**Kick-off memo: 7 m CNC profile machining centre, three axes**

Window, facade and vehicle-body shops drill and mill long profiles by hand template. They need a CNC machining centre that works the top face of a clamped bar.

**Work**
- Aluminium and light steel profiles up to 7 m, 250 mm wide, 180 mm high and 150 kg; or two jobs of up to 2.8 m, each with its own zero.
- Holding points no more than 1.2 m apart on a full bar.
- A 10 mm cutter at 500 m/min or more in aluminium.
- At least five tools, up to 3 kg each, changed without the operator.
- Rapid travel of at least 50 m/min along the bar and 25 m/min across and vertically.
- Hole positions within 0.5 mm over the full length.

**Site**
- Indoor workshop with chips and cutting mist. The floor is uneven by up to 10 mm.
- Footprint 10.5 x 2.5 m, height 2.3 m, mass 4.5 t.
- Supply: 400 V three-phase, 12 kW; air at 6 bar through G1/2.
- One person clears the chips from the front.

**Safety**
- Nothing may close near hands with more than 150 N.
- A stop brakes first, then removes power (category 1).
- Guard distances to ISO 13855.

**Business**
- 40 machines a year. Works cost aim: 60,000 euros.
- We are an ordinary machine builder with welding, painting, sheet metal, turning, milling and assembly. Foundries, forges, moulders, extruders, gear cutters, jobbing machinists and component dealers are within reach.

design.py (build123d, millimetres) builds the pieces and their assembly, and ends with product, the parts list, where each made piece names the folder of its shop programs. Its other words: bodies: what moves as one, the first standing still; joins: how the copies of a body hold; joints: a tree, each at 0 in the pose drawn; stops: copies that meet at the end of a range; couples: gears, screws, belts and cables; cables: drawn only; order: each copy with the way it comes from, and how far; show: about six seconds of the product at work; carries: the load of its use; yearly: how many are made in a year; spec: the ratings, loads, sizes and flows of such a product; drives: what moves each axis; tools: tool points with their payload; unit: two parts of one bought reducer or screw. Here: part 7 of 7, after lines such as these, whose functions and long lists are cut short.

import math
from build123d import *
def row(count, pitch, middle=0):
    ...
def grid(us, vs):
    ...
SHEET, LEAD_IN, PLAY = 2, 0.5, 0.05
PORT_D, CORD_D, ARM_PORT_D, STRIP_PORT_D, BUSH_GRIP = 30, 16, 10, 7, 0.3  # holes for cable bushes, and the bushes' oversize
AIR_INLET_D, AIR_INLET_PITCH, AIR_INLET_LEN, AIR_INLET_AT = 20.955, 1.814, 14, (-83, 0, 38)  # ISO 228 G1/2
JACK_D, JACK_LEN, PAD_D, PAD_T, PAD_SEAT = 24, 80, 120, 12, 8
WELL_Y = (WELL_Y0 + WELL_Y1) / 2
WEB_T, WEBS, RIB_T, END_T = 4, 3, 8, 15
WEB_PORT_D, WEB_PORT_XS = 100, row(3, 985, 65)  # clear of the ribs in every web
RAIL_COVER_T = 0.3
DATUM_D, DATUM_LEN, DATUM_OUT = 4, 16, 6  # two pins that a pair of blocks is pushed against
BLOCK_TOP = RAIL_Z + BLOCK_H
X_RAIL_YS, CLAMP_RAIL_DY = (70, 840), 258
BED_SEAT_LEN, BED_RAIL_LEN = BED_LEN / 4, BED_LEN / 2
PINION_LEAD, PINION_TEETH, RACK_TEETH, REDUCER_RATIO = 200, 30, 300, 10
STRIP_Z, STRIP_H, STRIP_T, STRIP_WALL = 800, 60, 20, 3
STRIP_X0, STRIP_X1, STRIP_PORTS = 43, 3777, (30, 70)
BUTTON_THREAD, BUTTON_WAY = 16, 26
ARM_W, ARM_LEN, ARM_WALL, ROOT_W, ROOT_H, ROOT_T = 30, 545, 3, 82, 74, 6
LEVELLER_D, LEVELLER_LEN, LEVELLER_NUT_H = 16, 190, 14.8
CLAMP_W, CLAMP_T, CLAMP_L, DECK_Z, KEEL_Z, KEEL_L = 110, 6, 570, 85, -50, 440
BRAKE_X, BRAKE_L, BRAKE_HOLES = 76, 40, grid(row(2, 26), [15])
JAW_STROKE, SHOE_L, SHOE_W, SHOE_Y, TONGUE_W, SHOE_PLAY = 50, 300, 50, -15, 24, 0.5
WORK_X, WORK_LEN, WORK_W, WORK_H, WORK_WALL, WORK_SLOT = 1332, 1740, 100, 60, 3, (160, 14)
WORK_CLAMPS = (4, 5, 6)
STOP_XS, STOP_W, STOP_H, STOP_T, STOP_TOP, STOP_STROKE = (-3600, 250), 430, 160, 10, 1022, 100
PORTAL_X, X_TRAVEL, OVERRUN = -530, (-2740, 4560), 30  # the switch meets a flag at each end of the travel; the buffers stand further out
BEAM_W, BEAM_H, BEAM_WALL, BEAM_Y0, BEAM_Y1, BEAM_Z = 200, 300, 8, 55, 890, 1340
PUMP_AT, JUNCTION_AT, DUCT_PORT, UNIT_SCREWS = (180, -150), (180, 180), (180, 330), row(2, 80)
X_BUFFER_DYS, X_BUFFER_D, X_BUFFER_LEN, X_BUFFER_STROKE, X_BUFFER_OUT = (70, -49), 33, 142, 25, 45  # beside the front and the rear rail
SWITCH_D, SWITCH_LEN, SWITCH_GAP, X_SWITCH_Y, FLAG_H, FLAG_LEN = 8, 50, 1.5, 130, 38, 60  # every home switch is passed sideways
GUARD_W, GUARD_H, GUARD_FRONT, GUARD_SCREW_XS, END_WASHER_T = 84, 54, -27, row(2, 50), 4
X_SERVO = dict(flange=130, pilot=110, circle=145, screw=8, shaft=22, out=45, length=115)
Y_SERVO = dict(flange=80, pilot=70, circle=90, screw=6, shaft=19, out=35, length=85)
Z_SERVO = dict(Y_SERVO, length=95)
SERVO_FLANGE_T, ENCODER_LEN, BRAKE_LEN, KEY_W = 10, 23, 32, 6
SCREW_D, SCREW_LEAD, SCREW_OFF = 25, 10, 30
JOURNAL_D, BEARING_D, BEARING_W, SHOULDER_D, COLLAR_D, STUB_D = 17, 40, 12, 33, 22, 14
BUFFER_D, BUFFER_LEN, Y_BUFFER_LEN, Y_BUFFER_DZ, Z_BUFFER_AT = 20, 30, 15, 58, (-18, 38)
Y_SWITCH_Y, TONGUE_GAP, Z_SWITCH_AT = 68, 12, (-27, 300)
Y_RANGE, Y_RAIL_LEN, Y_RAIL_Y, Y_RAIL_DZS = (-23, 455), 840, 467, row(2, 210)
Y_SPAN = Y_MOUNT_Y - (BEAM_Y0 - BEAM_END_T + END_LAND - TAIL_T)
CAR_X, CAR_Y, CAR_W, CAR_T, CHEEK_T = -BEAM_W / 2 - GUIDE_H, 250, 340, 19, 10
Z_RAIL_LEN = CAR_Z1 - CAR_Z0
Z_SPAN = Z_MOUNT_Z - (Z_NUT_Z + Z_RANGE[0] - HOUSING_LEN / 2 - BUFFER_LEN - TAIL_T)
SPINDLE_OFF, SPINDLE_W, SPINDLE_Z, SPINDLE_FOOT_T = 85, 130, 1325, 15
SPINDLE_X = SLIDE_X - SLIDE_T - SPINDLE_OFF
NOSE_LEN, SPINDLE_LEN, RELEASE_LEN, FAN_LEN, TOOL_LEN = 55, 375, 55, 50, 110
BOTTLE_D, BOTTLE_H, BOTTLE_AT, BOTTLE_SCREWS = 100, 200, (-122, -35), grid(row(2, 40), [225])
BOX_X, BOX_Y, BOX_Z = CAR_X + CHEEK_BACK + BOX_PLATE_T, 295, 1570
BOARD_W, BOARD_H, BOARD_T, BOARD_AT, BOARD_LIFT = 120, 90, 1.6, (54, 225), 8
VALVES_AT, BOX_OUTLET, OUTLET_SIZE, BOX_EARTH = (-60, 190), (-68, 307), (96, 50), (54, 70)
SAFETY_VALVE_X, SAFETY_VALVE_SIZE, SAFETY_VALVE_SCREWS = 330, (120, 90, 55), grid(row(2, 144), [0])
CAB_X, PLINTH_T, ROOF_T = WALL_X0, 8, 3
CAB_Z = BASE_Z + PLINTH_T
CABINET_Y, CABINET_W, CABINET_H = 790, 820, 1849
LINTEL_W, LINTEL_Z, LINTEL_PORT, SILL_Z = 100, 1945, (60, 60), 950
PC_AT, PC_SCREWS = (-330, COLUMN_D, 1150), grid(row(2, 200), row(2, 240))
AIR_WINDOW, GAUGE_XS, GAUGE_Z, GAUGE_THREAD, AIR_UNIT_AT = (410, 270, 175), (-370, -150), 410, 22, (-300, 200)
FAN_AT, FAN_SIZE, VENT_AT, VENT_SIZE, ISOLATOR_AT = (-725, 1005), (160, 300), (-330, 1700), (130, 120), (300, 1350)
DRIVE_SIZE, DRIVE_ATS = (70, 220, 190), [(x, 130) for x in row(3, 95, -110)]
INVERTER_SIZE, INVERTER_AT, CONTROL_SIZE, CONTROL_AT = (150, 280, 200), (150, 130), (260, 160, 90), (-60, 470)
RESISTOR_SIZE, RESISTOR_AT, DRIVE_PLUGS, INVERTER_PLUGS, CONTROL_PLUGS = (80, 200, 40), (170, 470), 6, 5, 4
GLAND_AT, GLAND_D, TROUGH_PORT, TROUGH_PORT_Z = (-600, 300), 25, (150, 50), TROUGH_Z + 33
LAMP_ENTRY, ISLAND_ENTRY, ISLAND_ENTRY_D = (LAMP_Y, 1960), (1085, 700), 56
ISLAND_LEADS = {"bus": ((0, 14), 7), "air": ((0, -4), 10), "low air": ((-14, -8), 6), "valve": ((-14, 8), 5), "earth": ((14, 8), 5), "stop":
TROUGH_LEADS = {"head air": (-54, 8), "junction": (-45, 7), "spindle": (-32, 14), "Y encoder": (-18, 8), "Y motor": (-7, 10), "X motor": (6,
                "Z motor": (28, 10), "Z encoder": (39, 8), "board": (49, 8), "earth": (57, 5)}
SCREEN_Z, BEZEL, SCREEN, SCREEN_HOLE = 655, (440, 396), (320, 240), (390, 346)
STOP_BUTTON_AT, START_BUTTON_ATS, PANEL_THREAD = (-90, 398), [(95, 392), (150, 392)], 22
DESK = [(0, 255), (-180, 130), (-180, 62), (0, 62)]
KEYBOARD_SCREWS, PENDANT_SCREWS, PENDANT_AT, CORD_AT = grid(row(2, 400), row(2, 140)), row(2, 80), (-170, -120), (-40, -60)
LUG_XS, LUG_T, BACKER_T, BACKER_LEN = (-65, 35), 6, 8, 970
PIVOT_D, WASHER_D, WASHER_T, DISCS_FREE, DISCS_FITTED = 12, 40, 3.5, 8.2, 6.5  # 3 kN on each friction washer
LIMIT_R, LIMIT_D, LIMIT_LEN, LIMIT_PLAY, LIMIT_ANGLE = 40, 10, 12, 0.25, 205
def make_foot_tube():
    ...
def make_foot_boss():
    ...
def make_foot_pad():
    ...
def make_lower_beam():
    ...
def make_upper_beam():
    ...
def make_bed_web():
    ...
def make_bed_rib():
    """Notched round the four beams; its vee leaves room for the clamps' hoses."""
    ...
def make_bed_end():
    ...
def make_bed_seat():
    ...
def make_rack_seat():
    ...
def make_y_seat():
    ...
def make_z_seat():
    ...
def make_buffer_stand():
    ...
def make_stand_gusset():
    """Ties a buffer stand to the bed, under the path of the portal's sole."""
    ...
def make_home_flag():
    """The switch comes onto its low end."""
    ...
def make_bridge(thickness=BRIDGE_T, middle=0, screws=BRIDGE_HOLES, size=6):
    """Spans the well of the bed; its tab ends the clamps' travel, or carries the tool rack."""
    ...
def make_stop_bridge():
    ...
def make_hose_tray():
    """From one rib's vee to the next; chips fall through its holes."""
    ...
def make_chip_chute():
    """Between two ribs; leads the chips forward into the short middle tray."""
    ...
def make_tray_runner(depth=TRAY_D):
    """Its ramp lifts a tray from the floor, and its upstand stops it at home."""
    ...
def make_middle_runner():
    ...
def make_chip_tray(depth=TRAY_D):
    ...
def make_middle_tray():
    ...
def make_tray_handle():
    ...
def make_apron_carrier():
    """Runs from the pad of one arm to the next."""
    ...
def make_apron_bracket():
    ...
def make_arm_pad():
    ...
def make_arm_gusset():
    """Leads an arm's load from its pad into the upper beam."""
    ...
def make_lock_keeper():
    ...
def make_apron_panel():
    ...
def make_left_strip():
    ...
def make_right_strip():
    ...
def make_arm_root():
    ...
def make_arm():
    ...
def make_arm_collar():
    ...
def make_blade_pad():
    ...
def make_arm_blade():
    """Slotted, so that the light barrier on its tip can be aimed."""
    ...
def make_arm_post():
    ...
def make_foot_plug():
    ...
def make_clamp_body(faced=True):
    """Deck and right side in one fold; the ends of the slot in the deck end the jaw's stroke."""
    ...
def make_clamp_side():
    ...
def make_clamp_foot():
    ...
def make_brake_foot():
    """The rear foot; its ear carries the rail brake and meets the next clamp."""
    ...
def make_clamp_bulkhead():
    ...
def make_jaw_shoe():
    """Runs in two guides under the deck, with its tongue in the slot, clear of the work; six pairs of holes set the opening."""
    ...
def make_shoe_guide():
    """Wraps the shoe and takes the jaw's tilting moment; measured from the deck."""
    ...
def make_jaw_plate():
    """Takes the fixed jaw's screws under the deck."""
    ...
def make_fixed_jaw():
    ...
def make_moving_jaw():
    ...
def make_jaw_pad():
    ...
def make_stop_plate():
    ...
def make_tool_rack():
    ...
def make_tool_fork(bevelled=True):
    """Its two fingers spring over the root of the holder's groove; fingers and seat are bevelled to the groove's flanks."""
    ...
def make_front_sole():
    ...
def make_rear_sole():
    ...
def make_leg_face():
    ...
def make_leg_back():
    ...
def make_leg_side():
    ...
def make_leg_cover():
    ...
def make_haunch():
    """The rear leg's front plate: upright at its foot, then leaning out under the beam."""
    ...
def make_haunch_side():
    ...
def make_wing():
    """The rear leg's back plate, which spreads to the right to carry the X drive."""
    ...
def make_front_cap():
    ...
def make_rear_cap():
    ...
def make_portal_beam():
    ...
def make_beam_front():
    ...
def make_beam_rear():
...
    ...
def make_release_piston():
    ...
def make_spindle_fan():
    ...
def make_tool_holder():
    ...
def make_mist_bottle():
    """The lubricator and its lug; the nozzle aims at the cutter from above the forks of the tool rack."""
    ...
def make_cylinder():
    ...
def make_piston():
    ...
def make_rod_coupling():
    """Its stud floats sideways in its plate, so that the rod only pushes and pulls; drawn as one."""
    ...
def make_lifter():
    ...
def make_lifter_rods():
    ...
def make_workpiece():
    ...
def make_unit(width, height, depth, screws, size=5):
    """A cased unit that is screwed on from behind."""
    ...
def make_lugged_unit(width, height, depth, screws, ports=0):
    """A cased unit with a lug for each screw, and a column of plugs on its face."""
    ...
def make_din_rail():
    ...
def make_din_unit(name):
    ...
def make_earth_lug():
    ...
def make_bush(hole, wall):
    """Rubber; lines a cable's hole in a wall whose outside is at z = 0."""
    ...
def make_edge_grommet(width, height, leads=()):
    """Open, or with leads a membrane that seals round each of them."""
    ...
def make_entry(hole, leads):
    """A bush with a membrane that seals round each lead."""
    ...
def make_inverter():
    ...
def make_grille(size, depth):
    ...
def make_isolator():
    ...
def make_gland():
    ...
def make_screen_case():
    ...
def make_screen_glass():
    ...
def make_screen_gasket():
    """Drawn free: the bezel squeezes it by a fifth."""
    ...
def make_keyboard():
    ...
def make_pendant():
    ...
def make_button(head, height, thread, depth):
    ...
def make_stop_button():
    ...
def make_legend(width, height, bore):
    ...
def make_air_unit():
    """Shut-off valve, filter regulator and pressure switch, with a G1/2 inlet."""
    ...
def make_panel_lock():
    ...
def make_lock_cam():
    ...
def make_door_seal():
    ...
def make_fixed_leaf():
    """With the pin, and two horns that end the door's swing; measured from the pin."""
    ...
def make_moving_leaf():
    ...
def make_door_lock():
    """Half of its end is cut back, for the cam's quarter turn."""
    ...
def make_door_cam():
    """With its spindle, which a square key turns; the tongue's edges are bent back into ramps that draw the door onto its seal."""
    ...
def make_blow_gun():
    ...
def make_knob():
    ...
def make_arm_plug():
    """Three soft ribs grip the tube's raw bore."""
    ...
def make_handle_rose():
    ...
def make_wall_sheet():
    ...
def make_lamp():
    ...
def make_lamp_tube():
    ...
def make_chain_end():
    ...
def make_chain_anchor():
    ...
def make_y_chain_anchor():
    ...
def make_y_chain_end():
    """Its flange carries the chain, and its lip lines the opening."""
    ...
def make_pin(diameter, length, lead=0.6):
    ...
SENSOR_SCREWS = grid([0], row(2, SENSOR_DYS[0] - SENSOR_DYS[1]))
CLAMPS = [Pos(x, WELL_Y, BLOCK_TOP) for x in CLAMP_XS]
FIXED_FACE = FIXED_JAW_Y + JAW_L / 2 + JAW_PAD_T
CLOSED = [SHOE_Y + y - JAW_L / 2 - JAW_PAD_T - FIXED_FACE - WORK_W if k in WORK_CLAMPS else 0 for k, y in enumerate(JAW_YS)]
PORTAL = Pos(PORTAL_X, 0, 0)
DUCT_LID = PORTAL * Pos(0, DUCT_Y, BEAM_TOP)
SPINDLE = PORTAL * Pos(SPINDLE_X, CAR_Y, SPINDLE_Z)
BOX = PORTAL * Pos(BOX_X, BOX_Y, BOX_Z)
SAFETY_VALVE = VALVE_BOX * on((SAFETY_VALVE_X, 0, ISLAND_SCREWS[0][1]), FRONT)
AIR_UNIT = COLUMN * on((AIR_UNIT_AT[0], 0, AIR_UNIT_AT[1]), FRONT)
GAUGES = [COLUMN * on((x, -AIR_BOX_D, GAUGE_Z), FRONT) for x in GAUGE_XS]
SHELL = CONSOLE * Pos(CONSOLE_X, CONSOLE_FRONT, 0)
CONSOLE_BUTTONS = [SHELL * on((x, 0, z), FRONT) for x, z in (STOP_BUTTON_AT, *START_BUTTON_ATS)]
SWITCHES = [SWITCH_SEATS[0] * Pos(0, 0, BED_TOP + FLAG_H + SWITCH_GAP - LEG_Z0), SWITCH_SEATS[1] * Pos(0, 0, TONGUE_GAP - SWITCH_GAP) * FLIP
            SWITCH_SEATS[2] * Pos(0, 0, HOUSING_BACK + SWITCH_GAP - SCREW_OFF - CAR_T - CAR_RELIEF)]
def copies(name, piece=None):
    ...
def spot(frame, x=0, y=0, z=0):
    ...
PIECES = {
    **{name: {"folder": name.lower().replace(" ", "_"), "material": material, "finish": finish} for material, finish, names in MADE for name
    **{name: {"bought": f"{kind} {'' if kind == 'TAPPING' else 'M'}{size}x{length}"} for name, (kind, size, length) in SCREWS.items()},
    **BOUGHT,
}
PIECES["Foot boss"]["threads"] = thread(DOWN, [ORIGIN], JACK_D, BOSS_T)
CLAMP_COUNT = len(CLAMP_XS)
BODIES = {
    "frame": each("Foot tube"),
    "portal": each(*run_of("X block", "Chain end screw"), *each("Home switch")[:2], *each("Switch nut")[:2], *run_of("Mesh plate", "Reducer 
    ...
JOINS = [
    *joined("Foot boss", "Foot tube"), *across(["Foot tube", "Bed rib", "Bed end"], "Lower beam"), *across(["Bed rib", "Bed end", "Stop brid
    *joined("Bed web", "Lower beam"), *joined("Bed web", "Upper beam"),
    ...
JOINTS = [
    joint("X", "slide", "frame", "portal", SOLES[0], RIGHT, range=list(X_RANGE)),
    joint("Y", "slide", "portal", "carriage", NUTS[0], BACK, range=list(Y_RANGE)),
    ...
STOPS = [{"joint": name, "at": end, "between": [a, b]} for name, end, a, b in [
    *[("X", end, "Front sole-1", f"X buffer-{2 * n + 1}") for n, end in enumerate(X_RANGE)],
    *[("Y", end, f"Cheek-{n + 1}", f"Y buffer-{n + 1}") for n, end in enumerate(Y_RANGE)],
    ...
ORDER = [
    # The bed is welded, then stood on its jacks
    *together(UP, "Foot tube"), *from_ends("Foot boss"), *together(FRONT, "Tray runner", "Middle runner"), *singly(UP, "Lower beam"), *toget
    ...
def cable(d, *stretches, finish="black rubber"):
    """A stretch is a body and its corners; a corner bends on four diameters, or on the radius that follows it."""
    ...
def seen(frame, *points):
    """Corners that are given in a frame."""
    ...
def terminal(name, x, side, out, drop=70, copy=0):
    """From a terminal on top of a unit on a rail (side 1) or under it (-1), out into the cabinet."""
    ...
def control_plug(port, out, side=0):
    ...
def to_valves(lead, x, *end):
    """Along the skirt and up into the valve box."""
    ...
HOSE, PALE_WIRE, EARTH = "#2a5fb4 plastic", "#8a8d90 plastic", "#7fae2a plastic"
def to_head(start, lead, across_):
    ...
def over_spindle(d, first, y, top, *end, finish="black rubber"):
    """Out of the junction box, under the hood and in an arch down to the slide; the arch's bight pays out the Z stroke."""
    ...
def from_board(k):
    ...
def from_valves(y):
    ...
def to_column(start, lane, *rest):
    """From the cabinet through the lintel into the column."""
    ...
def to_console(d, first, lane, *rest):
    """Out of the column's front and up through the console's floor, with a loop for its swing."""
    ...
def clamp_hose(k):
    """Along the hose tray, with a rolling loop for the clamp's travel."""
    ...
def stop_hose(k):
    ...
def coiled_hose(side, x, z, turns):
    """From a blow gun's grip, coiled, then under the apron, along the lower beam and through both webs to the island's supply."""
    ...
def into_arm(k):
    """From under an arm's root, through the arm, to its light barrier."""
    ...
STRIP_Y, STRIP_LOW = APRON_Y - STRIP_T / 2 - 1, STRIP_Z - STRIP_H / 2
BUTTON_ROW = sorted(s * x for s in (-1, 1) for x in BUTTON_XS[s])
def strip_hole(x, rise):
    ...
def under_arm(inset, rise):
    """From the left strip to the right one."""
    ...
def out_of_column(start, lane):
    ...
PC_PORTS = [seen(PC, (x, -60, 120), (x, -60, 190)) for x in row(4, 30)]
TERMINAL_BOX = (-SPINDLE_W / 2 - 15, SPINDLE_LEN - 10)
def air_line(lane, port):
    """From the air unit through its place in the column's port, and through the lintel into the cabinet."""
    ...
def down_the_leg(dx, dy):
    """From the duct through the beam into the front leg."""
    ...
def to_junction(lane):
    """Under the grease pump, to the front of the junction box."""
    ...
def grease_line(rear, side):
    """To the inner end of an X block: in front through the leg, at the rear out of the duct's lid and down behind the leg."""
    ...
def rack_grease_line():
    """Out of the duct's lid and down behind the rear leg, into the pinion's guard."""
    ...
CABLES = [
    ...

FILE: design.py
    cable(5, ("portal", *seen(DUCT_LID, (JUNCTION_AT[0], JUNCTION_AT[1] - 80, -35), (PUMP_AT[0], PUMP_AT[1] + 75, -35)))),
    cable(4, ("portal", *seen(SWITCHES[0], (0, 0, SWITCH_LEN), (0, 0, SWITCH_LEN + 90)), *seen(PORTAL, *down_the_leg(0, 5)[::-1], *to_junction(0)))),
    cable(4, ("portal", *seen(SWITCHES[1], (0, 0, SWITCH_LEN), (0, 0, SWITCH_LEN + 40)), *seen(PORTAL, *down_the_leg(-7, 3)[1::-1], *to_junction(10)))),
    cable(4, *from_board(0), ("carriage", *seen(BOX, *[(x, CAR_Y + Z_SWITCH_AT[0] - BOX_Y, z) for x, z in ((30, BOX_OUTLET[1]), (-16, BOX_OUTLET[1]), (-16, BEAM_Z + Z_SWITCH_AT[1] - BOX_Z))]),
                              *seen(SWITCHES[2], (0, 0, SWITCH_LEN)))),
    cable(4, from_board(2)[0][:-1], ("carriage", *seen(BOX, (80, VALVES_AT[0], VALVES_AT[1]), (52, VALVES_AT[0], VALVES_AT[1])))),
    over_spindle(7, from_board(1), -92, 1920, (TERMINAL_BOX[0], 35, TERMINAL_BOX[1] + 60), (TERMINAL_BOX[0], 35, TERMINAL_BOX[1])),
    # Console, light barriers and the clamps' buttons
    cable(5, to_column(control_plug(2, 300, 6), -22, *PC_PORTS[0][::-1]), finish=PALE_WIRE), cable(5, to_column(terminal("Fuse block", 12, 1, 310), -15, *PC_PORTS[1][::-1])),
    to_console(7, ("frame", *PC_PORTS[2]), -8, (-8, 95, SCREEN_Z - 60), (-8, 55, SCREEN_Z - 60)),
    to_console(5, ("frame", *PC_PORTS[3]), 0, (0, 60, 150), (0, -70, 150), tuple(DESK_TOP.origin)),
    to_console(5, to_column(terminal("Safety relay", -6, 1, 320), -8), 8, (STOP_BUTTON_AT[0], 90, STOP_BUTTON_AT[1]), (STOP_BUTTON_AT[0], 44, STOP_BUTTON_AT[1])),
    cable(4, ("console", *seen(CONSOLE_BUTTONS[1], (0, 0, -40), (0, 0, -65)), *seen(CONSOLE_BUTTONS[0], (7, 0, -65), (7, 0, -44)))),
    cable(4, ("console", *seen(CONSOLE_BUTTONS[2], (0, 0, -40), (0, 0, -75), (-100, -225, -60), (-100, -225, 60)), *seen(SHELL, (8, *tuple(DESK_TOP.origin)[1:])))),
    cable(6, ("console", *seen(SHELL, (-8, *tuple(DESK_TOP.origin)[1:]), (*CORD_AT, 130), (*CORD_AT, -420, 60), (*PENDANT_AT, -420, 60), (*PENDANT_AT, DESK[-1][1] - 320)))),
    cable(5, out_of_column(terminal("Safety relay", 0, 1, 330), -7), ("frame", *into_arm(0))),
    cable(5, out_of_column(terminal("Safety relay", 6, 1, 340), 0), ("frame", (STRIP_PORTS[0] - STRIP_X1, STRIP_Y - 20, STRIP_LOW - 60), *strip_hole(STRIP_PORTS[0] - STRIP_X1, 18), *under_arm(STRIP_PORTS[0], 18),
                                                                     *strip_hole(STRIP_X1 - STRIP_PORTS[0], 18)[::-1], *into_arm(2))),
    *[cable(4, ("frame", (a + 8, STRIP_Y, STRIP_Z), *under_arm(STRIP_PORTS[1], 30) * (a < 0 < b), (b - 8, STRIP_Y, STRIP_Z))) for a, b in zip(BUTTON_ROW, BUTTON_ROW[1:])],
    cable(4, out_of_column(control_plug(2, 350, -6), 7), ("frame", (STRIP_PORTS[1] - STRIP_X1, STRIP_Y - 20, STRIP_LOW - 60), *strip_hole(STRIP_PORTS[1] - STRIP_X1, 30), (BUTTON_ROW[0] - 8, STRIP_Y, STRIP_Z))),
    cable(10, ("frame", *seen(AIR_UNIT, AIR_INLET_AT, (-115, 0, 38), (-115, -110, 120), (-115, -110, 215), (-40, 6 - CAB_Z - AIR_UNIT_AT[1], 215), (-40, 6 - CAB_Z - AIR_UNIT_AT[1], -1700)))),
    cable(10, ("frame", *air_line(5, (5, 0)), *to_valves("air", SAFETY_VALVE_X, *seen(SAFETY_VALVE, (0, -45, 30)))), finish=HOSE),
    cable(6, ("frame", *air_line(16, (-2, 9)), *to_valves("low air", SAFETY_VALVE_X + 35, *seen(SAFETY_VALVE, (35, -45, 30)))), finish=HOSE),
    *[cable(10, ("frame", *seen(SAFETY_VALVE, (-SAFETY_VALVE_SIZE[0] / 2, y, 30), (148 - SAFETY_VALVE_X, y, 30))), finish=HOSE) for y in row(2, 50)],
    cable(8, *to_head([*air_line(-6, (-6, 0)), (CAB_X - 160, CABINET_Y + 400, 1500)], "head air", 30), ("carriage", *seen(BOX, (100, VALVES_AT[0] - 12, BOX_PORT[1]), (100, VALVES_AT[0] - 12, VALVES_AT[1]), (52, VALVES_AT[0] - 12, VALVES_AT[1]))), finish=HOSE),
    *[cable(6, ("frame", *seen(gauge, (0, 0, -20), (0, 0, -70)), *seen(AIR_UNIT, (x, 110, 38), (x, 30, 38))), finish=HOSE) for gauge, x in zip(GAUGES, (-72, 60))],
    over_spindle(8, from_valves(-20), -108, 1912, (0, -85, SPINDLE_LEN + 160), (0, -85, SPINDLE_LEN + 30), (0, -48, SPINDLE_LEN + 30)),
    over_spindle(6, from_valves(-5), -100, 1902, (25, -85, SPINDLE_LEN + 150), (25, -85, SPINDLE_LEN + 12), (25, -41, SPINDLE_LEN + 12)),
    over_spindle(6, from_valves(15), -92, 1940, (*BOTTLE_AT, BOTTLE_H + 100), (*BOTTLE_AT, BOTTLE_H + 12)),
    *[clamp_hose(k) for k in range(CLAMP_COUNT)], *[stop_hose(k) for k in range(2)],
    *[cable(4, (f"clamp {k + 1}", *seen(clamp, (15, CLAMP_RAIL_DY + 16, 32), (BRAKE_X, CLAMP_RAIL_DY + 16, 30), (BRAKE_X, CLAMP_RAIL_DY - 55, 30), (BRAKE_X, CLAMP_RAIL_DY - 55, -10),
                                       (BRAKE_X, CLAMP_RAIL_DY - 30, -10))), finish=HOSE) for k, clamp in enumerate(CLAMPS)],
    coiled_hose(1, 2560, 300, 40), coiled_hose(0, -2850, 340, 10),
    # Grease to the X blocks and the pinion; every block and ball nut also has its own oil reservoir
    *[grease_line(rear, side) for rear in (0, 1) for side in (0, 1)], rack_grease_line(),
]

if __name__ == "__main__":
    assembly = Compound(children=[
        *copies("Foot tube", make_foot_tube()),  # Foot tube
        *copies("Foot boss", make_foot_boss()),  # Foot boss
        *copies("Foot pad", make_foot_pad()),  # Foot pad
        *copies("Jack screw", make_jack_screw()),  # Jack screw
        *copies("Jack nut", make_nut(JACK_D, 36, 21.5)),  # Jack nut
        *copies("Lower beam", make_lower_beam()),  # Lower beam
        *copies("Upper beam", make_upper_beam()),  # Upper beam
        *copies("Bed web", make_bed_web()),  # Bed web
        *copies("Bed rib", make_bed_rib()),  # Bed rib
        *copies("Bed end", make_bed_end()),  # Bed end
        *copies("Bed seat", make_bed_seat()),  # Bed seat
        *copies("Rack seat", make_rack_seat()),  # Rack seat
        *copies("Buffer stand", make_buffer_stand()),  # Buffer stand
        *copies("Stand gusset", make_stand_gusset()),  # Stand gusset
        *copies("X buffer", make_x_buffer()),  # X buffer
        *copies("Buffer nut", make_ring(X_BUFFER_D, 40, 0, 8)),  # Buffer nut
        *copies("Home flag", make_home_flag()),  # Home flag
        *copies("Stop bridge", make_stop_bridge()),  # Stop bridge
        *copies("Bridge", make_bridge()),  # Bridge
        *copies("Hose tray", make_hose_tray()),  # Hose tray
        *copies("Web bush", make_bush(WEB_PORT_D, WEB_T)),  # Web bush
        *copies("Chip chute", make_chip_chute()),  # Chip chute
        *copies("Tray runner", make_tray_runner()),  # Tray runner
        *copies("Middle runner", make_middle_runner()),  # Middle runner
        *copies("Chip tray", make_chip_tray()),  # Chip tray
        *copies("Middle tray", make_middle_tray()),  # Middle tray
        *copies("Handle rose", make_handle_rose()),  # Handle rose
        *copies("Tray handle", make_tray_handle()),  # Tray handle
        *copies("Handle screw"),  # Handle screw
        *copies("Bed rail", make_rail(BED_RAIL_LEN, RAIL_COVER_T)),  # Bed rail
        *copies("Bed rail screw"),  # Bed rail screw
        *copies("Rail cover", make_rail_cover()),  # Rail cover
        *copies("Rack", make_rack()),  # Rack
        *copies("Rack screw"),  # Rack screw
        *copies("Apron bracket", make_apron_bracket()),  # Apron bracket
        *copies("Apron carrier", make_apron_carrier()),  # Apron carrier
        *copies("Arm pad", make_arm_pad()),  # Arm pad
        *copies("Arm gusset", make_arm_gusset()),  # Arm gusset
        *copies("Lock keeper", make_lock_keeper()),  # Lock keeper
        *copies("Apron panel", make_apron_panel()),  # Apron panel
        *copies("Panel lock", make_panel_lock()),  # Panel lock
        *copies("Lock cam", make_lock_cam()),  # Lock cam
        *copies("Panel screw"),  # Panel screw
        *copies("Left strip", make_left_strip()),  # Left strip
        *copies("Right strip", make_right_strip()),  # Right strip
        *copies("Strip screw"),  # Strip screw
        *copies("Clamp button", make_button(34, 6, BUTTON_THREAD, 14)),  # Clamp button
        *copies("Button plate", make_legend(70, 46, BUTTON_THREAD)),  # Button plate
        *copies("Strip nut", make_nut(BUTTON_THREAD, 19, 3)),  # Strip nut
        *copies("Blow gun", make_blow_gun()),  # Blow gun
        *copies("Gun screw"),  # Gun screw
        *copies("Arm root", make_arm_root()),  # Arm root
        *copies("Arm", make_arm()),  # Arm
        *copies("Arm screw"),  # Arm screw
        *copies("Arm collar", make_arm_collar()),  # Arm collar
        *copies("Collar screw"),  # Collar screw
        *copies("Blade pad", make_blade_pad()),  # Blade pad
        *copies("Arm blade", make_arm_blade()),  # Arm blade
        *copies("Blade knob", make_knob()),  # Blade knob
        *copies("Blade screw"),  # Blade screw
        *copies("Arm plug", make_arm_plug()),  # Arm plug

        *copies("Light barrier", make_unit(44, 72, 110, SENSOR_SCREWS)),  # Light barrier
        *copies("Reflector", make_unit(30, 72, 16, SENSOR_SCREWS)),  # Reflector
        *copies("Sensor screw"),  # Sensor screw
        *copies("Arm post", make_arm_post()),  # Arm post
        *copies("Foot plug", make_foot_plug()),  # Foot plug
        *copies("Levelling foot", make_leveller()),  # Levelling foot
        *copies("Foot nut", make_nut(LEVELLER_D, 24, LEVELLER_NUT_H)),  # Foot nut
        *copies("Clamp block", make_block()),  # Clamp block
        *copies("Rail brake", make_rail_brake()),  # Rail brake
        *copies("Clamp body", make_clamp_body()),  # Clamp body
        *copies("Clamp side", make_clamp_side()),  # Clamp side
        *copies("Clamp foot", make_clamp_foot()),  # Clamp foot
        *copies("Brake foot", make_brake_foot()),  # Brake foot
        *copies("Clamp bulkhead", make_clamp_bulkhead()),  # Clamp bulkhead
        *copies("Jaw plate", make_jaw_plate()),  # Jaw plate
        *copies("Jaw dowel", make_pin(6, 16)),  # Jaw dowel
        *copies("Shoe guide", make_shoe_guide()),  # Shoe guide
        *copies("Shoe guide screw"),  # Shoe guide screw
        *copies("Fixed jaw", make_fixed_jaw()),  # Fixed jaw
        *copies("Clamp screw"),  # Clamp screw
        *copies("Clamp cylinder", make_cylinder()),  # Clamp cylinder
        *copies("Clamp piston", make_piston()),  # Clamp piston
        *copies("Cylinder screw"),  # Cylinder screw
        *copies("Jaw shoe", make_jaw_shoe()),  # Jaw shoe
        *copies("Rod coupling", make_rod_coupling()),  # Rod coupling
        *copies("Rod coupling screw"),  # Rod coupling screw
        *copies("Moving jaw", make_moving_jaw()),  # Moving jaw
        *copies("Jaw screw"),  # Jaw screw
        *copies("Jaw pad", make_jaw_pad()),  # Jaw pad
        *copies("Pad screw"),  # Pad screw
        *copies("Workpiece", make_workpiece()),  # Workpiece
        *copies("Stop cylinder", make_lifter()),  # Stop cylinder
        *copies("Stop rods", make_lifter_rods()),  # Stop rods
        *copies("Stop cylinder screw"),  # Stop cylinder screw
        *copies("Stop plate", make_stop_plate()),  # Stop plate
        *copies("Stop screw"),  # Stop screw
        *copies("Tool rack", make_tool_rack()),  # Tool rack
        *copies("Tool rack screw"),  # Tool rack screw
        *copies("Tool fork", make_tool_fork()),  # Tool fork
        *copies("Fork screw"),  # Fork screw
        *copies("Tool holder", make_tool_holder()),  # Tool holder
        *copies("Cutter", make_pin(10, TOOL_LEN - 35, 0.3)),  # Cutter
        *copies("X block", make_block()),  # X block
        *copies("Front sole", make_front_sole()),  # Front sole
        *copies("Rear sole", make_rear_sole()),  # Rear sole
        *copies("Sole screw"),  # Sole screw
        *copies("Leg face", make_leg_face()),  # Leg face
        *copies("Leg back", make_leg_back()),  # Leg back
        *copies("Leg side", make_leg_side()),  # Leg side
        *copies("Leg cover", make_leg_cover()),  # Leg cover
        *copies("Leg cover screw"),  # Leg cover screw
        *copies("Haunch", make_haunch()),  # Haunch
        *copies("Haunch side", make_haunch_side()),  # Haunch side
        *copies("Haunch screw"),  # Haunch screw
        *copies("Wing", make_wing()),  # Wing
        *copies("Front cap", make_front_cap()),  # Front cap
        *copies("Rear cap", make_rear_cap()),  # Rear cap
        *copies("Portal beam", make_portal_beam()),  # Portal beam
        *copies("Beam front", make_beam_front()),  # Beam front
        *copies("Beam rear", make_beam_rear()),  # Beam rear
        *copies("Beam face", make_beam_face()),  # Beam face
        *copies("Face screw"),  # Face screw
        *copies("Hatch", make_hatch()),  # Hatch
        *copies("Hatch screw"),  # Hatch screw
        *copies("Duct", make_duct()),  # Duct
        *copies("Duct end", make_duct_end()),  # Duct end
        *copies("Duct nut", make_clinch_nut()),  # Duct nut
        *copies("Duct lid", make_duct_lid()),  # Duct lid
        *copies("Duct screw"),  # Duct screw
        *copies("Duct lip screw"),  # Duct lip screw
        *copies("Grease pump", make_unit(100, 150, 110, grid([0], UNIT_SCREWS))),  # Grease pump
        *copies("Junction box", make_unit(100, 160, 60, grid([0], UNIT_SCREWS))),  # Junction box
        *copies("Duct unit screw"),  # Duct unit screw
        *copies("Chain guide", make_chain_guide()),  # Chain guide
        *copies("Y chain anchor", make_y_chain_anchor()),  # Y chain anchor
        *copies("Guide screw"),  # Guide screw
        *copies("Chain arm", make_chain_arm()),  # Chain arm
        *copies("Chain plate", make_chain_plate()),  # Chain plate
        *copies("Chain plate screw"),  # Chain plate screw
        *copies("Chain end", make_chain_end()),  # Chain end
        *copies("Chain end screw"),  # Chain end screw
        *copies("Home switch", make_pin(SWITCH_D, SWITCH_LEN, 0.3)),  # Home switch
        *copies("Datum pin", make_pin(DATUM_D, DATUM_LEN, 0.4)),  # Datum pin
        *copies("Switch nut", make_nut(SWITCH_D, 13, 4)),  # Switch nut
        *copies("Mesh plate", make_mesh_plate()),  # Mesh plate
        *copies("Mesh washer", make_ring(10.5, 20, 0, 2)),  # Mesh washer
        *copies("Mesh screw"),  # Mesh screw
        *copies("Pinion guard", make_pinion_guard()),  # Pinion guard
        *copies("Guard screw"),  # Guard screw
        *copies("Reducer case", make_reducer_case()),  # Reducer case
        *copies("Reducer input", make_reducer_input()),  # Reducer input
        *copies("Reducer output", make_reducer_output()),  # Reducer output
        *copies("Reducer screw"),  # Reducer screw
        *copies("Pinion", make_pinion()),  # Pinion
        *copies("Pinion washer", make_ring(6.6, 28, 0, END_WASHER_T)),  # Pinion washer
        *copies("Pinion screw"),  # Pinion screw
        *copies("X motor", make_servo_case(X_SERVO)),  # X motor
        *copies("X rotor", make_servo_rotor(X_SERVO)),  # X rotor
        *copies("X encoder", make_encoder(X_SERVO)),  # X encoder
        *copies("X motor screw"),  # X motor screw
        *copies("Y seat", make_y_seat()),  # Y seat
        *copies("Y rail", make_rail(Y_RAIL_LEN)),  # Y rail
        *copies("Y rail screw"),  # Y rail screw
        *copies("Y block", make_block()),  # Y block
        *copies("Y ball screw", make_ball_screw(Y_SPAN)),  # Y ball screw
        *copies("Z ball screw", make_ball_screw(Z_SPAN)),  # Z ball screw
        *copies("Y ball nut", make_ball_nut()),  # Y ball nut
        *copies("Z ball nut", make_ball_nut()),  # Z ball nut
        *copies("Nut housing", make_nut_housing()),  # Nut housing
        *copies("Nut screw"),  # Nut screw
        *copies("Housing screw"),  # Housing screw
        *copies("Motor bracket", make_motor_bracket()),  # Motor bracket
        *copies("Thrust inner ring", make_ring(JOURNAL_D, 26, 0, BEARING_W)),  # Thrust inner ring
        *copies("Thrust outer ring", make_ring(26.1, BEARING_D, 0, BEARING_W)),  # Thrust outer ring
        *copies("Retainer", make_retainer()),  # Retainer
        *copies("Retainer screw"),  # Retainer screw
        *copies("Locknut", make_locknut()),  # Locknut
        *copies("Coupling", make_coupling()),  # Coupling
        *copies("Y motor", make_servo_case(Y_SERVO)),  # Y motor
        *copies("Y rotor", make_servo_rotor(Y_SERVO)),  # Y rotor
        *copies("Y encoder", make_encoder(Y_SERVO)),  # Y encoder
        *copies("Z motor", make_servo_case(Z_SERVO)),  # Z motor
        *copies("Z rotor", make_servo_rotor(Z_SERVO, BRAKE_LEN)),  # Z rotor
        *copies("Z brake", make_z_brake()),  # Z brake
        *copies("Z encoder", make_encoder(Z_SERVO)),  # Z encoder
        *copies("Motor screw"),  # Motor screw
        *copies("Y tail block", make_y_tail_block()),  # Y tail block
        *copies("Y tail screw"),  # Y tail screw
        *copies("Z tail block", make_z_tail_block()),  # Z tail block
        *copies("Z tail screw"),  # Z tail screw
        *copies("Tail inner ring", make_ring(JOURNAL_D, 24.4, 0, BEARING_W)),  # Tail inner ring
        *copies("Tail outer ring", make_ring(24.9, BEARING_D, 0, BEARING_W)),  # Tail outer ring
        *copies("Bearing cap", make_bearing_cap()),  # Bearing cap
        *copies("Cap screw"),  # Cap screw
        *copies("Y buffer", make_buffer(Y_BUFFER_LEN)),  # Y buffer
        *copies("Buffer", make_buffer(BUFFER_LEN)),  # Buffer
        *copies("Carriage plate", make_carriage_plate()),  # Carriage plate
        *copies("Carriage screw"),  # Carriage screw
        *copies("Cheek", make_cheek()),  # Cheek
        *copies("Cheek screw"),  # Cheek screw
        *copies("Carriage roof", make_carriage_roof()),  # Carriage roof
        *copies("Box plate", make_box_plate()),  # Box plate
        *copies("Z seat", make_z_seat()),  # Z seat
        *copies("Z rail", make_rail(Z_RAIL_LEN)),  # Z rail
        *copies("Z rail screw"),  # Z rail screw
        *copies("Z block", make_block()),  # Z block
        *copies("Slide plate", make_slide_plate()),  # Slide plate
        *copies("Slide screw"),  # Slide screw
        *copies("Spindle dowel", make_pin(6, 30)),  # Spindle dowel
        *copies("Spindle housing", make_spindle_housing()),  # Spindle housing
        *copies("Spindle stator", make_ring(60, 100, 100, 290)),  # Spindle stator
        *copies("Front bearing pair", make_ring(45.05, 75, 0, 32)),  # Front bearing pair
        *copies("Rear spindle bearing", make_ring(35.05, 62, 0, 14)),  # Rear spindle bearing
        *copies("Spindle shaft", make_spindle_shaft()),  # Spindle shaft
        *copies("Spindle rotor", make_ring(45, 59, 115, 275)),  # Spindle rotor
        *copies("Drawbar", make_drawbar()),  # Drawbar
        *copies("Disc stack", make_ring(12.2, 23, 200, 340)),  # Disc stack
        *copies("Release cylinder", make_release_cylinder()),  # Release cylinder
        *copies("Release piston", make_release_piston()),  # Release piston
        *copies("Spindle fan", make_spindle_fan()),  # Spindle fan
        *copies("Spindle screw"),  # Spindle screw
        *copies("Mist bottle", make_mist_bottle()),  # Mist bottle
        *copies("Bottle screw"),  # Bottle screw
        *copies("Head box", make_head_box()),  # Head box
        *copies("Y chain end", make_y_chain_end()),  # Y chain end
        *copies("Y chain screw"),  # Y chain screw
        *copies("Outlet grommet", make_edge_grommet(*OUTLET_SIZE)),  # Outlet grommet
        *copies("Head box screw"),  # Head box screw
        *copies("Head box lid", make_head_box_lid()),  # Head box lid
        *copies("Lid screw"),  # Lid screw
        *copies("Hood", make_hood()),  # Hood
        *copies("Hood screw"),  # Hood screw
        *copies("Standoff", make_ring(3, 4.2, 0, BOARD_LIFT)),  # Standoff
        *copies("Head board", make_head_board()),  # Head board
        *copies("Board screw"),  # Board screw
        *copies("Head valves", make_unit(76, 60, 50, grid(row(2, 50), [0]))),  # Head valves
        *copies("Head valve screw"),  # Head valve screw
        *copies("Left sill", make_left_sill()),  # Left sill
        *copies("Right sill", make_right_sill()),  # Right sill
        *copies("Sill screw"),  # Sill screw
        *copies("Sill nut", make_stop_nut(8, 13, 6.8, 9.2)),  # Sill nut
        *copies("Wall post", make_wall_post()),  # Wall post
        *copies("Left top beam", make_left_top_beam()),  # Left top beam
        *copies("Right top beam", make_right_top_beam()),  # Right top beam
        *copies("Girt", make_girt()),  # Girt
        *copies("Valve skirt", make_valve_skirt()),  # Valve skirt
        *copies("Skirt", make_skirt()),  # Skirt
        *copies("Trough", make_trough()),  # Trough
        *copies("Chain anchor", make_chain_anchor()),  # Chain anchor
        *copies("Trough screw"),  # Trough screw
        *copies("Valve island", make_lugged_unit(296, 90, 55, grid(row(2, 320), [0]))),  # Valve island
        *copies("Island screw"),  # Island screw
        *copies("Safety valve", make_lugged_unit(*SAFETY_VALVE_SIZE, SAFETY_VALVE_SCREWS)),  # Safety valve
        *copies("Safety valve screw"),  # Safety valve screw
        *copies("Valve box", make_valve_box()),  # Valve box
        *copies("Valve box screw"),  # Valve box screw
        *copies("Wall sheet", make_wall_sheet()),  # Wall sheet
        *copies("Wall screw"),  # Wall screw
        *copies("Wall foot screw"),  # Wall foot screw
        *copies("Lamp", make_lamp()),  # Lamp
        *copies("Lamp tube", make_lamp_tube()),  # Lamp tube
        *copies("Lamp screw"),  # Lamp screw
        *copies("End rail", make_end_rail()),  # End rail
        *copies("End panel", make_end_panel()),  # End panel
        *copies("End panel screw"),  # End panel screw
        *copies("End cover", make_end_cover()),  # End cover
        *copies("End cover screw"),  # End cover screw
        *copies("Cabinet plinth", make_cabinet_plinth()),  # Cabinet plinth
        *copies("Cabinet front", make_cabinet_front()),  # Cabinet front
        *copies("Cabinet back", make_cabinet_back()),  # Cabinet back
        *copies("Cabinet roof", make_cabinet_roof()),  # Cabinet roof
        *copies("Cabinet door", make_cabinet_door()),  # Cabinet door
        *copies("Door seal", make_door_seal()),  # Door seal
        *copies("Moving leaf", make_moving_leaf()),  # Moving leaf
        *copies("Door lock", make_door_lock()),  # Door lock
        *copies("Door lock nut", make_nut(PANEL_THREAD, 27, 5)),  # Door lock nut
        *copies("Door cam", make_door_cam()),  # Door cam
        *copies("Fixed leaf", make_fixed_leaf()),  # Fixed leaf
        *copies("Hinge nut", make_clinch_nut()),  # Hinge nut
        *copies("Hinge screw"),  # Hinge screw
        *copies("Column plinth", make_column_plinth()),  # Column plinth
        *copies("Column front", make_column_front()),  # Column front
        *copies("Column back", make_column_back()),  # Column back
        *copies("Column roof", make_column_roof()),  # Column roof
        *copies("Column door", make_column_door()),  # Column door
        *copies("Column door screw"),  # Column door screw
        *copies("Industrial PC", make_unit(240, 280, 120, PC_SCREWS)),  # Industrial PC
        *copies("PC screw"),  # PC screw
        *copies("Lintel", make_lintel()),  # Lintel
        *copies("Recess panel", make_recess_panel()),  # Recess panel
        *copies("Corner strip", make_corner_strip()),  # Corner strip
        *copies("Cabinet screw"),  # Cabinet screw
        *copies("Air box", make_air_box()),  # Air box
        *copies("Air box roof", make_air_box_roof()),  # Air box roof
        *copies("Air unit", make_air_unit()),  # Air unit
        *copies("Air unit screw"),  # Air unit screw
        *copies("Gauge", make_button(50, 20, GAUGE_THREAD, 20)),  # Gauge
        *copies("Gauge nut", make_nut(GAUGE_THREAD, 27, 5)),  # Gauge nut
        *copies("Side table", make_side_table()),  # Side table
        *copies("Table leg", make_table_leg()),  # Table leg
        *copies("Chassis spacer", make_chassis_spacer()),  # Chassis spacer
        *copies("Chassis", make_chassis()),  # Chassis
        *copies("Chassis nut", make_clinch_nut()),  # Chassis nut
        *copies("Chassis screw"),  # Chassis screw
        *copies("Axis drive", make_lugged_unit(*DRIVE_SIZE, lug_screws(DRIVE_SIZE), DRIVE_PLUGS)),  # Axis drive
        *copies("Inverter", make_inverter()),  # Inverter
        *copies("Controller", make_lugged_unit(*CONTROL_SIZE, lug_screws(CONTROL_SIZE), CONTROL_PLUGS)),  # Controller
        *copies("Braking resistor", make_lugged_unit(*RESISTOR_SIZE, lug_screws(RESISTOR_SIZE), 1)),  # Braking resistor
        *copies("Cabinet rail", make_din_rail()),  # Cabinet rail
        *copies("Unit screw"),  # Unit screw
        *copies("Contactor", make_din_unit("Contactor")),  # Contactor
        *copies("Safety relay", make_din_unit("Safety relay")),  # Safety relay
        *copies("Power supply", make_din_unit("Power supply")),  # Power supply
        *copies("Terminal strip", make_din_unit("Terminal strip")),  # Terminal strip
        *copies("Drive breakers", make_din_unit("Drive breakers")),  # Drive breakers
        *copies("Fuse block", make_din_unit("Fuse block")),  # Fuse block
        *copies("Filter fan", make_grille(FAN_SIZE, 70)),  # Filter fan
        *copies("Outlet filter", make_grille(VENT_SIZE, 20)),  # Outlet filter
        *copies("Grille screw"),  # Grille screw
        *copies("Isolator", make_isolator()),  # Isolator
        *copies("Isolator screw"),  # Isolator screw
        *copies("Mains gland", make_gland()),  # Mains gland
        *copies("Earth lug", make_earth_lug()),  # Earth lug
        *copies("Earth screw"),  # Earth screw
        *copies("Earth nut", make_stop_nut(5, 8, 4.7, 6.2)),  # Earth nut
        *copies("Lintel grommet", make_edge_grommet(*LINTEL_PORT)),  # Lintel grommet
        *copies("Entry frame", make_edge_grommet(*TROUGH_PORT, TROUGH_LEADS.values())),  # Entry frame
        *copies("Island entry", make_entry(ISLAND_ENTRY_D, ISLAND_LEADS.values())),  # Island entry
        *copies("Lamp entry", make_entry(PORT_D, [((0, 0), 7)])),  # Lamp entry
        *copies("Column plug", make_entry(CORD_D, [])),  # Column plug
        *copies("Wall bush", make_bush(PORT_D, SHEET)),  # Wall bush
        *copies("Cord bush", make_bush(CORD_D, SHEET)),  # Cord bush
        *copies("Arm bush", make_bush(ARM_PORT_D, ARM_WALL)),  # Arm bush
        *copies("Strip bush", make_bush(STRIP_PORT_D, STRIP_WALL)),  # Strip bush
        *copies("Swivel lug", make_swivel_lug()),  # Swivel lug
        *copies("Lug backer", make_lug_backer()),  # Lug backer
        *copies("Friction washer", make_friction_washer()),  # Friction washer
        *copies("Disc springs", make_ring(PIVOT_D + 0.2, 25, 0, DISCS_FITTED)),  # Disc springs
        *copies("Pivot screw", make_shoulder_screw(PIVOT_D, WASHER_T + LUG_T + DISCS_FITTED, 10, 16)),  # Pivot screw
        *copies("Limit screw", make_shoulder_screw(LIMIT_D, LIMIT_LEN, 8, 13)),  # Limit screw
        *copies("Console floor", make_console_floor()),  # Console floor
        *copies("Console plate", make_console_plate()),  # Console plate
        *copies("Console shell", make_console_shell()),  # Console shell
        *copies("Console back", make_console_back()),  # Console back
        *copies("Console screw"),  # Console screw
        *copies("Desk", make_desk()),  # Desk
        *copies("Desk floor", make_desk_floor()),  # Desk floor
        *copies("Desk side", make_desk_side()),  # Desk side
        *copies("Monitor", make_screen_case()),  # Monitor
        *copies("Screen", make_screen_glass()),  # Screen
        *copies("Screen gasket", make_screen_gasket()),  # Screen gasket
        *copies("Monitor screw"),  # Monitor screw
        *copies("Keyboard", make_keyboard()),  # Keyboard
        *copies("Keyboard screw"),  # Keyboard screw
        *copies("Pendant", make_pendant()),  # Pendant
        *copies("Pendant screw"),  # Pendant screw
        *copies("Stop legend", make_legend(76, 76, PANEL_THREAD)),  # Stop legend
        *copies("Stop button", make_stop_button()),  # Stop button
        *copies("Reset button", make_button(30, 12, PANEL_THREAD, 40)),  # Reset button
        *copies("Start button", make_button(30, 12, PANEL_THREAD, 40)),  # Start button
        *copies("Button nut", make_nut(PANEL_THREAD, 27, 5)),  # Button nut
    ])

SLOT_X, SLOT_Y = WORK_X - 572 - PORTAL_X - SPINDLE_X, WELL_Y + FIXED_FACE + WORK_W / 2 - CAR_Y
CUT_Z = BLOCK_TOP + DECK_Z + WORK_H - 8 - SPINDLE_Z + TOOL_LEN

product = {
    "name": "CNC profile machining centre, 7 m, three axes",
    "yearly": 40,
    "pieces": PIECES,
    "bodies": BODIES,
    "joins": JOINS,
    "joints": JOINTS,
    "stops": STOPS,
    "couples": [
        {"follows": "pinion", "drive": "X", "ratio": -360 / PINION_LEAD, "between": ["Pinion-1", "Rack-2"], "unit": True},
        {"follows": "x rotor", "drive": "pinion", "ratio": REDUCER_RATIO, "between": ["Reducer input-1", "Reducer output-1"], "unit": True},
        {"follows": "y screw", "drive": "Y", "ratio": -360 / SCREW_LEAD, "between": ["Y ball screw-1", "Y ball nut-1"], "unit": True},
        {"follows": "z screw", "drive": "Z", "ratio": -360 / SCREW_LEAD, "between": ["Z ball screw-1", "Z ball nut-1"], "unit": True},
    ],
    "drives": [
        {"joint": "X", "by": ["X motor-1", "X rotor-1"], "rated": 1400, "peak": 3500, "speed": 1000},  # the reducer sets the peak
        {"joint": "Y", "by": ["Y motor-1", "Y rotor-1"], "rated": 1350, "peak": 4000, "speed": 500},
        {"joint": "Z", "by": ["Z motor-1", "Z rotor-1"], "rated": 1600, "peak": 4800, "speed": 500, "brake": True},
        {"joint": "spindle", "by": ["Spindle stator-1", "Spindle rotor-1"], "rated": 4.4, "peak": 5.3, "speed": 18000 * 6},
        *[{"joint": f"jaw {n}", "by": [f"Clamp cylinder-{n}", f"Clamp piston-{n}"], "rated": 1170, "peak": 1170, "speed": 100} for n in range(1, CLAMP_COUNT + 1)],
        *[{"joint": f"stop {n}", "by": [f"Stop cylinder-{n}", f"Stop rods-{n}"], "rated": 1170, "peak": 1170, "speed": 200} for n in (1, 2)],
    ],
    "tools": [{"on": "Cutter-1", "at": spot(SPINDLE, 0, 0, -TOOL_LEN), "payload_kg": 3}],
    # 400 V 32 A, on 5 x 6 mm2 (three phases, neutral, earth): mains, Isolator, Terminal strip, both Contactors in series, Drive breakers; from these three Axis drives (10 A on 1.5 mm2, 18 A peak)
    #   and the Inverter (20 A on 2.5 mm2), which brakes into the Braking resistor.
    #   Axis drive-1, -2, -3: a power and an encoder cable each to the X, Y and Z motors; the Z power cable has the 24 V 0.5 A brake pair, from the drive's brake output.
    #   Inverter: the 14 mm cable to the spindle's terminal box.
    # Earth: a wire and lug each for chassis, cabinet door, cabinet and bed, rear wall, portal and carriage; each motor has its core.
    # 230 V 6 A: a breaker and the neutral terminal of the Terminal strip, to both lamps.
    # 24 V 20 A: Power supply, Fuse block; a fuse each for Controller, Safety relay, the three drives' logic and brake, Filter fan and Industrial PC (which feeds Monitor,
    #   Keyboard, Pendant and Start button).
    #   Controller: field bus to drives, Inverter and Valve island (which reads the reed switches of jaws and zero stops); inputs from the clamps' buttons, the Air unit's
    #   pressure switch and the Safety relay; one cable to the Junction box (X and Y home switches, Grease pump); one to the Head board (Z home switch, the spindle's tool and
    #   heat switches and fan, Head valves). The X switch is also the limit switch of both ends. No cut starts without pressure, with a jaw on its end stop, or with fewer than three jaws on the bar.
    #   Safety relay: two-channel inputs from both Stop buttons and both light barriers, and from the Contactors' mirror contacts. A trip tells the Controller and the drives
    #   to brake (X from 1 m/s in 0.12 s, the spindle from 18000 rpm in 0.8 s), takes the torque off the drives after 0.3 s and off the Inverter after 1 s, and then drops both
    #   Contactors (a stop of category 1). It stays tripped until the Reset button on the console, outside the barriers, is pressed.
    #   Its standstill output, which follows the Inverter's, is the only plus of the tool release valve: the STILL core of the cable to the Head board.
    # Air 6 bar: Air unit, to Safety valve, Valve island (jaws, rail brakes, zero stops; its supply also feeds the blow guns) and Head valves (tool release with taper blast, mist).
    #   Jaws shut and zero stops rise at 0.7 bar (137 N) from the second regulator; the Safety valve gives them 6 bar only while the Safety relay is reset.
    #   The jaws' valves keep their state without current, and each jaw's check valve keeps its grip through a stop.
    "cables": CABLES,
    "order": ORDER,
    "show": [
        {"move": {"X": SLOT_X - 70, "Y": SLOT_Y, "stop 1": -STOP_STROKE, "stop 2": -STOP_STROKE, "spindle": 720}, "seconds": 1.6},
        {"move": {"Z": CUT_Z, "spindle": 1800}, "seconds": 0.7},
        {"move": {"X": SLOT_X + 70, "spindle": 3600}, "seconds": 1.1, "steady": True},
        {"move": {"Z": 0, "spindle": 4320}, "seconds": 0.6},
        {"move": {"X": -1500, "Y": 400, **{f"jaw {k + 1}": CLOSED[k] for k in WORK_CLAMPS}, **{f"jaw {k + 1}": -JAW_STROKE for k in range(WORK_CLAMPS[0])}}, "seconds": 3},
    ],
    "carries": [{"on": [f"Clamp body-{k + 1}" for k in range(WORK_CLAMPS[0], CLAMP_COUNT)], "newtons": 1500}],
    "spec": {"grams": 3500000, "volts": 400, "watts": 12000, "mates": [["Air unit-1", "G1/2"]]},
}
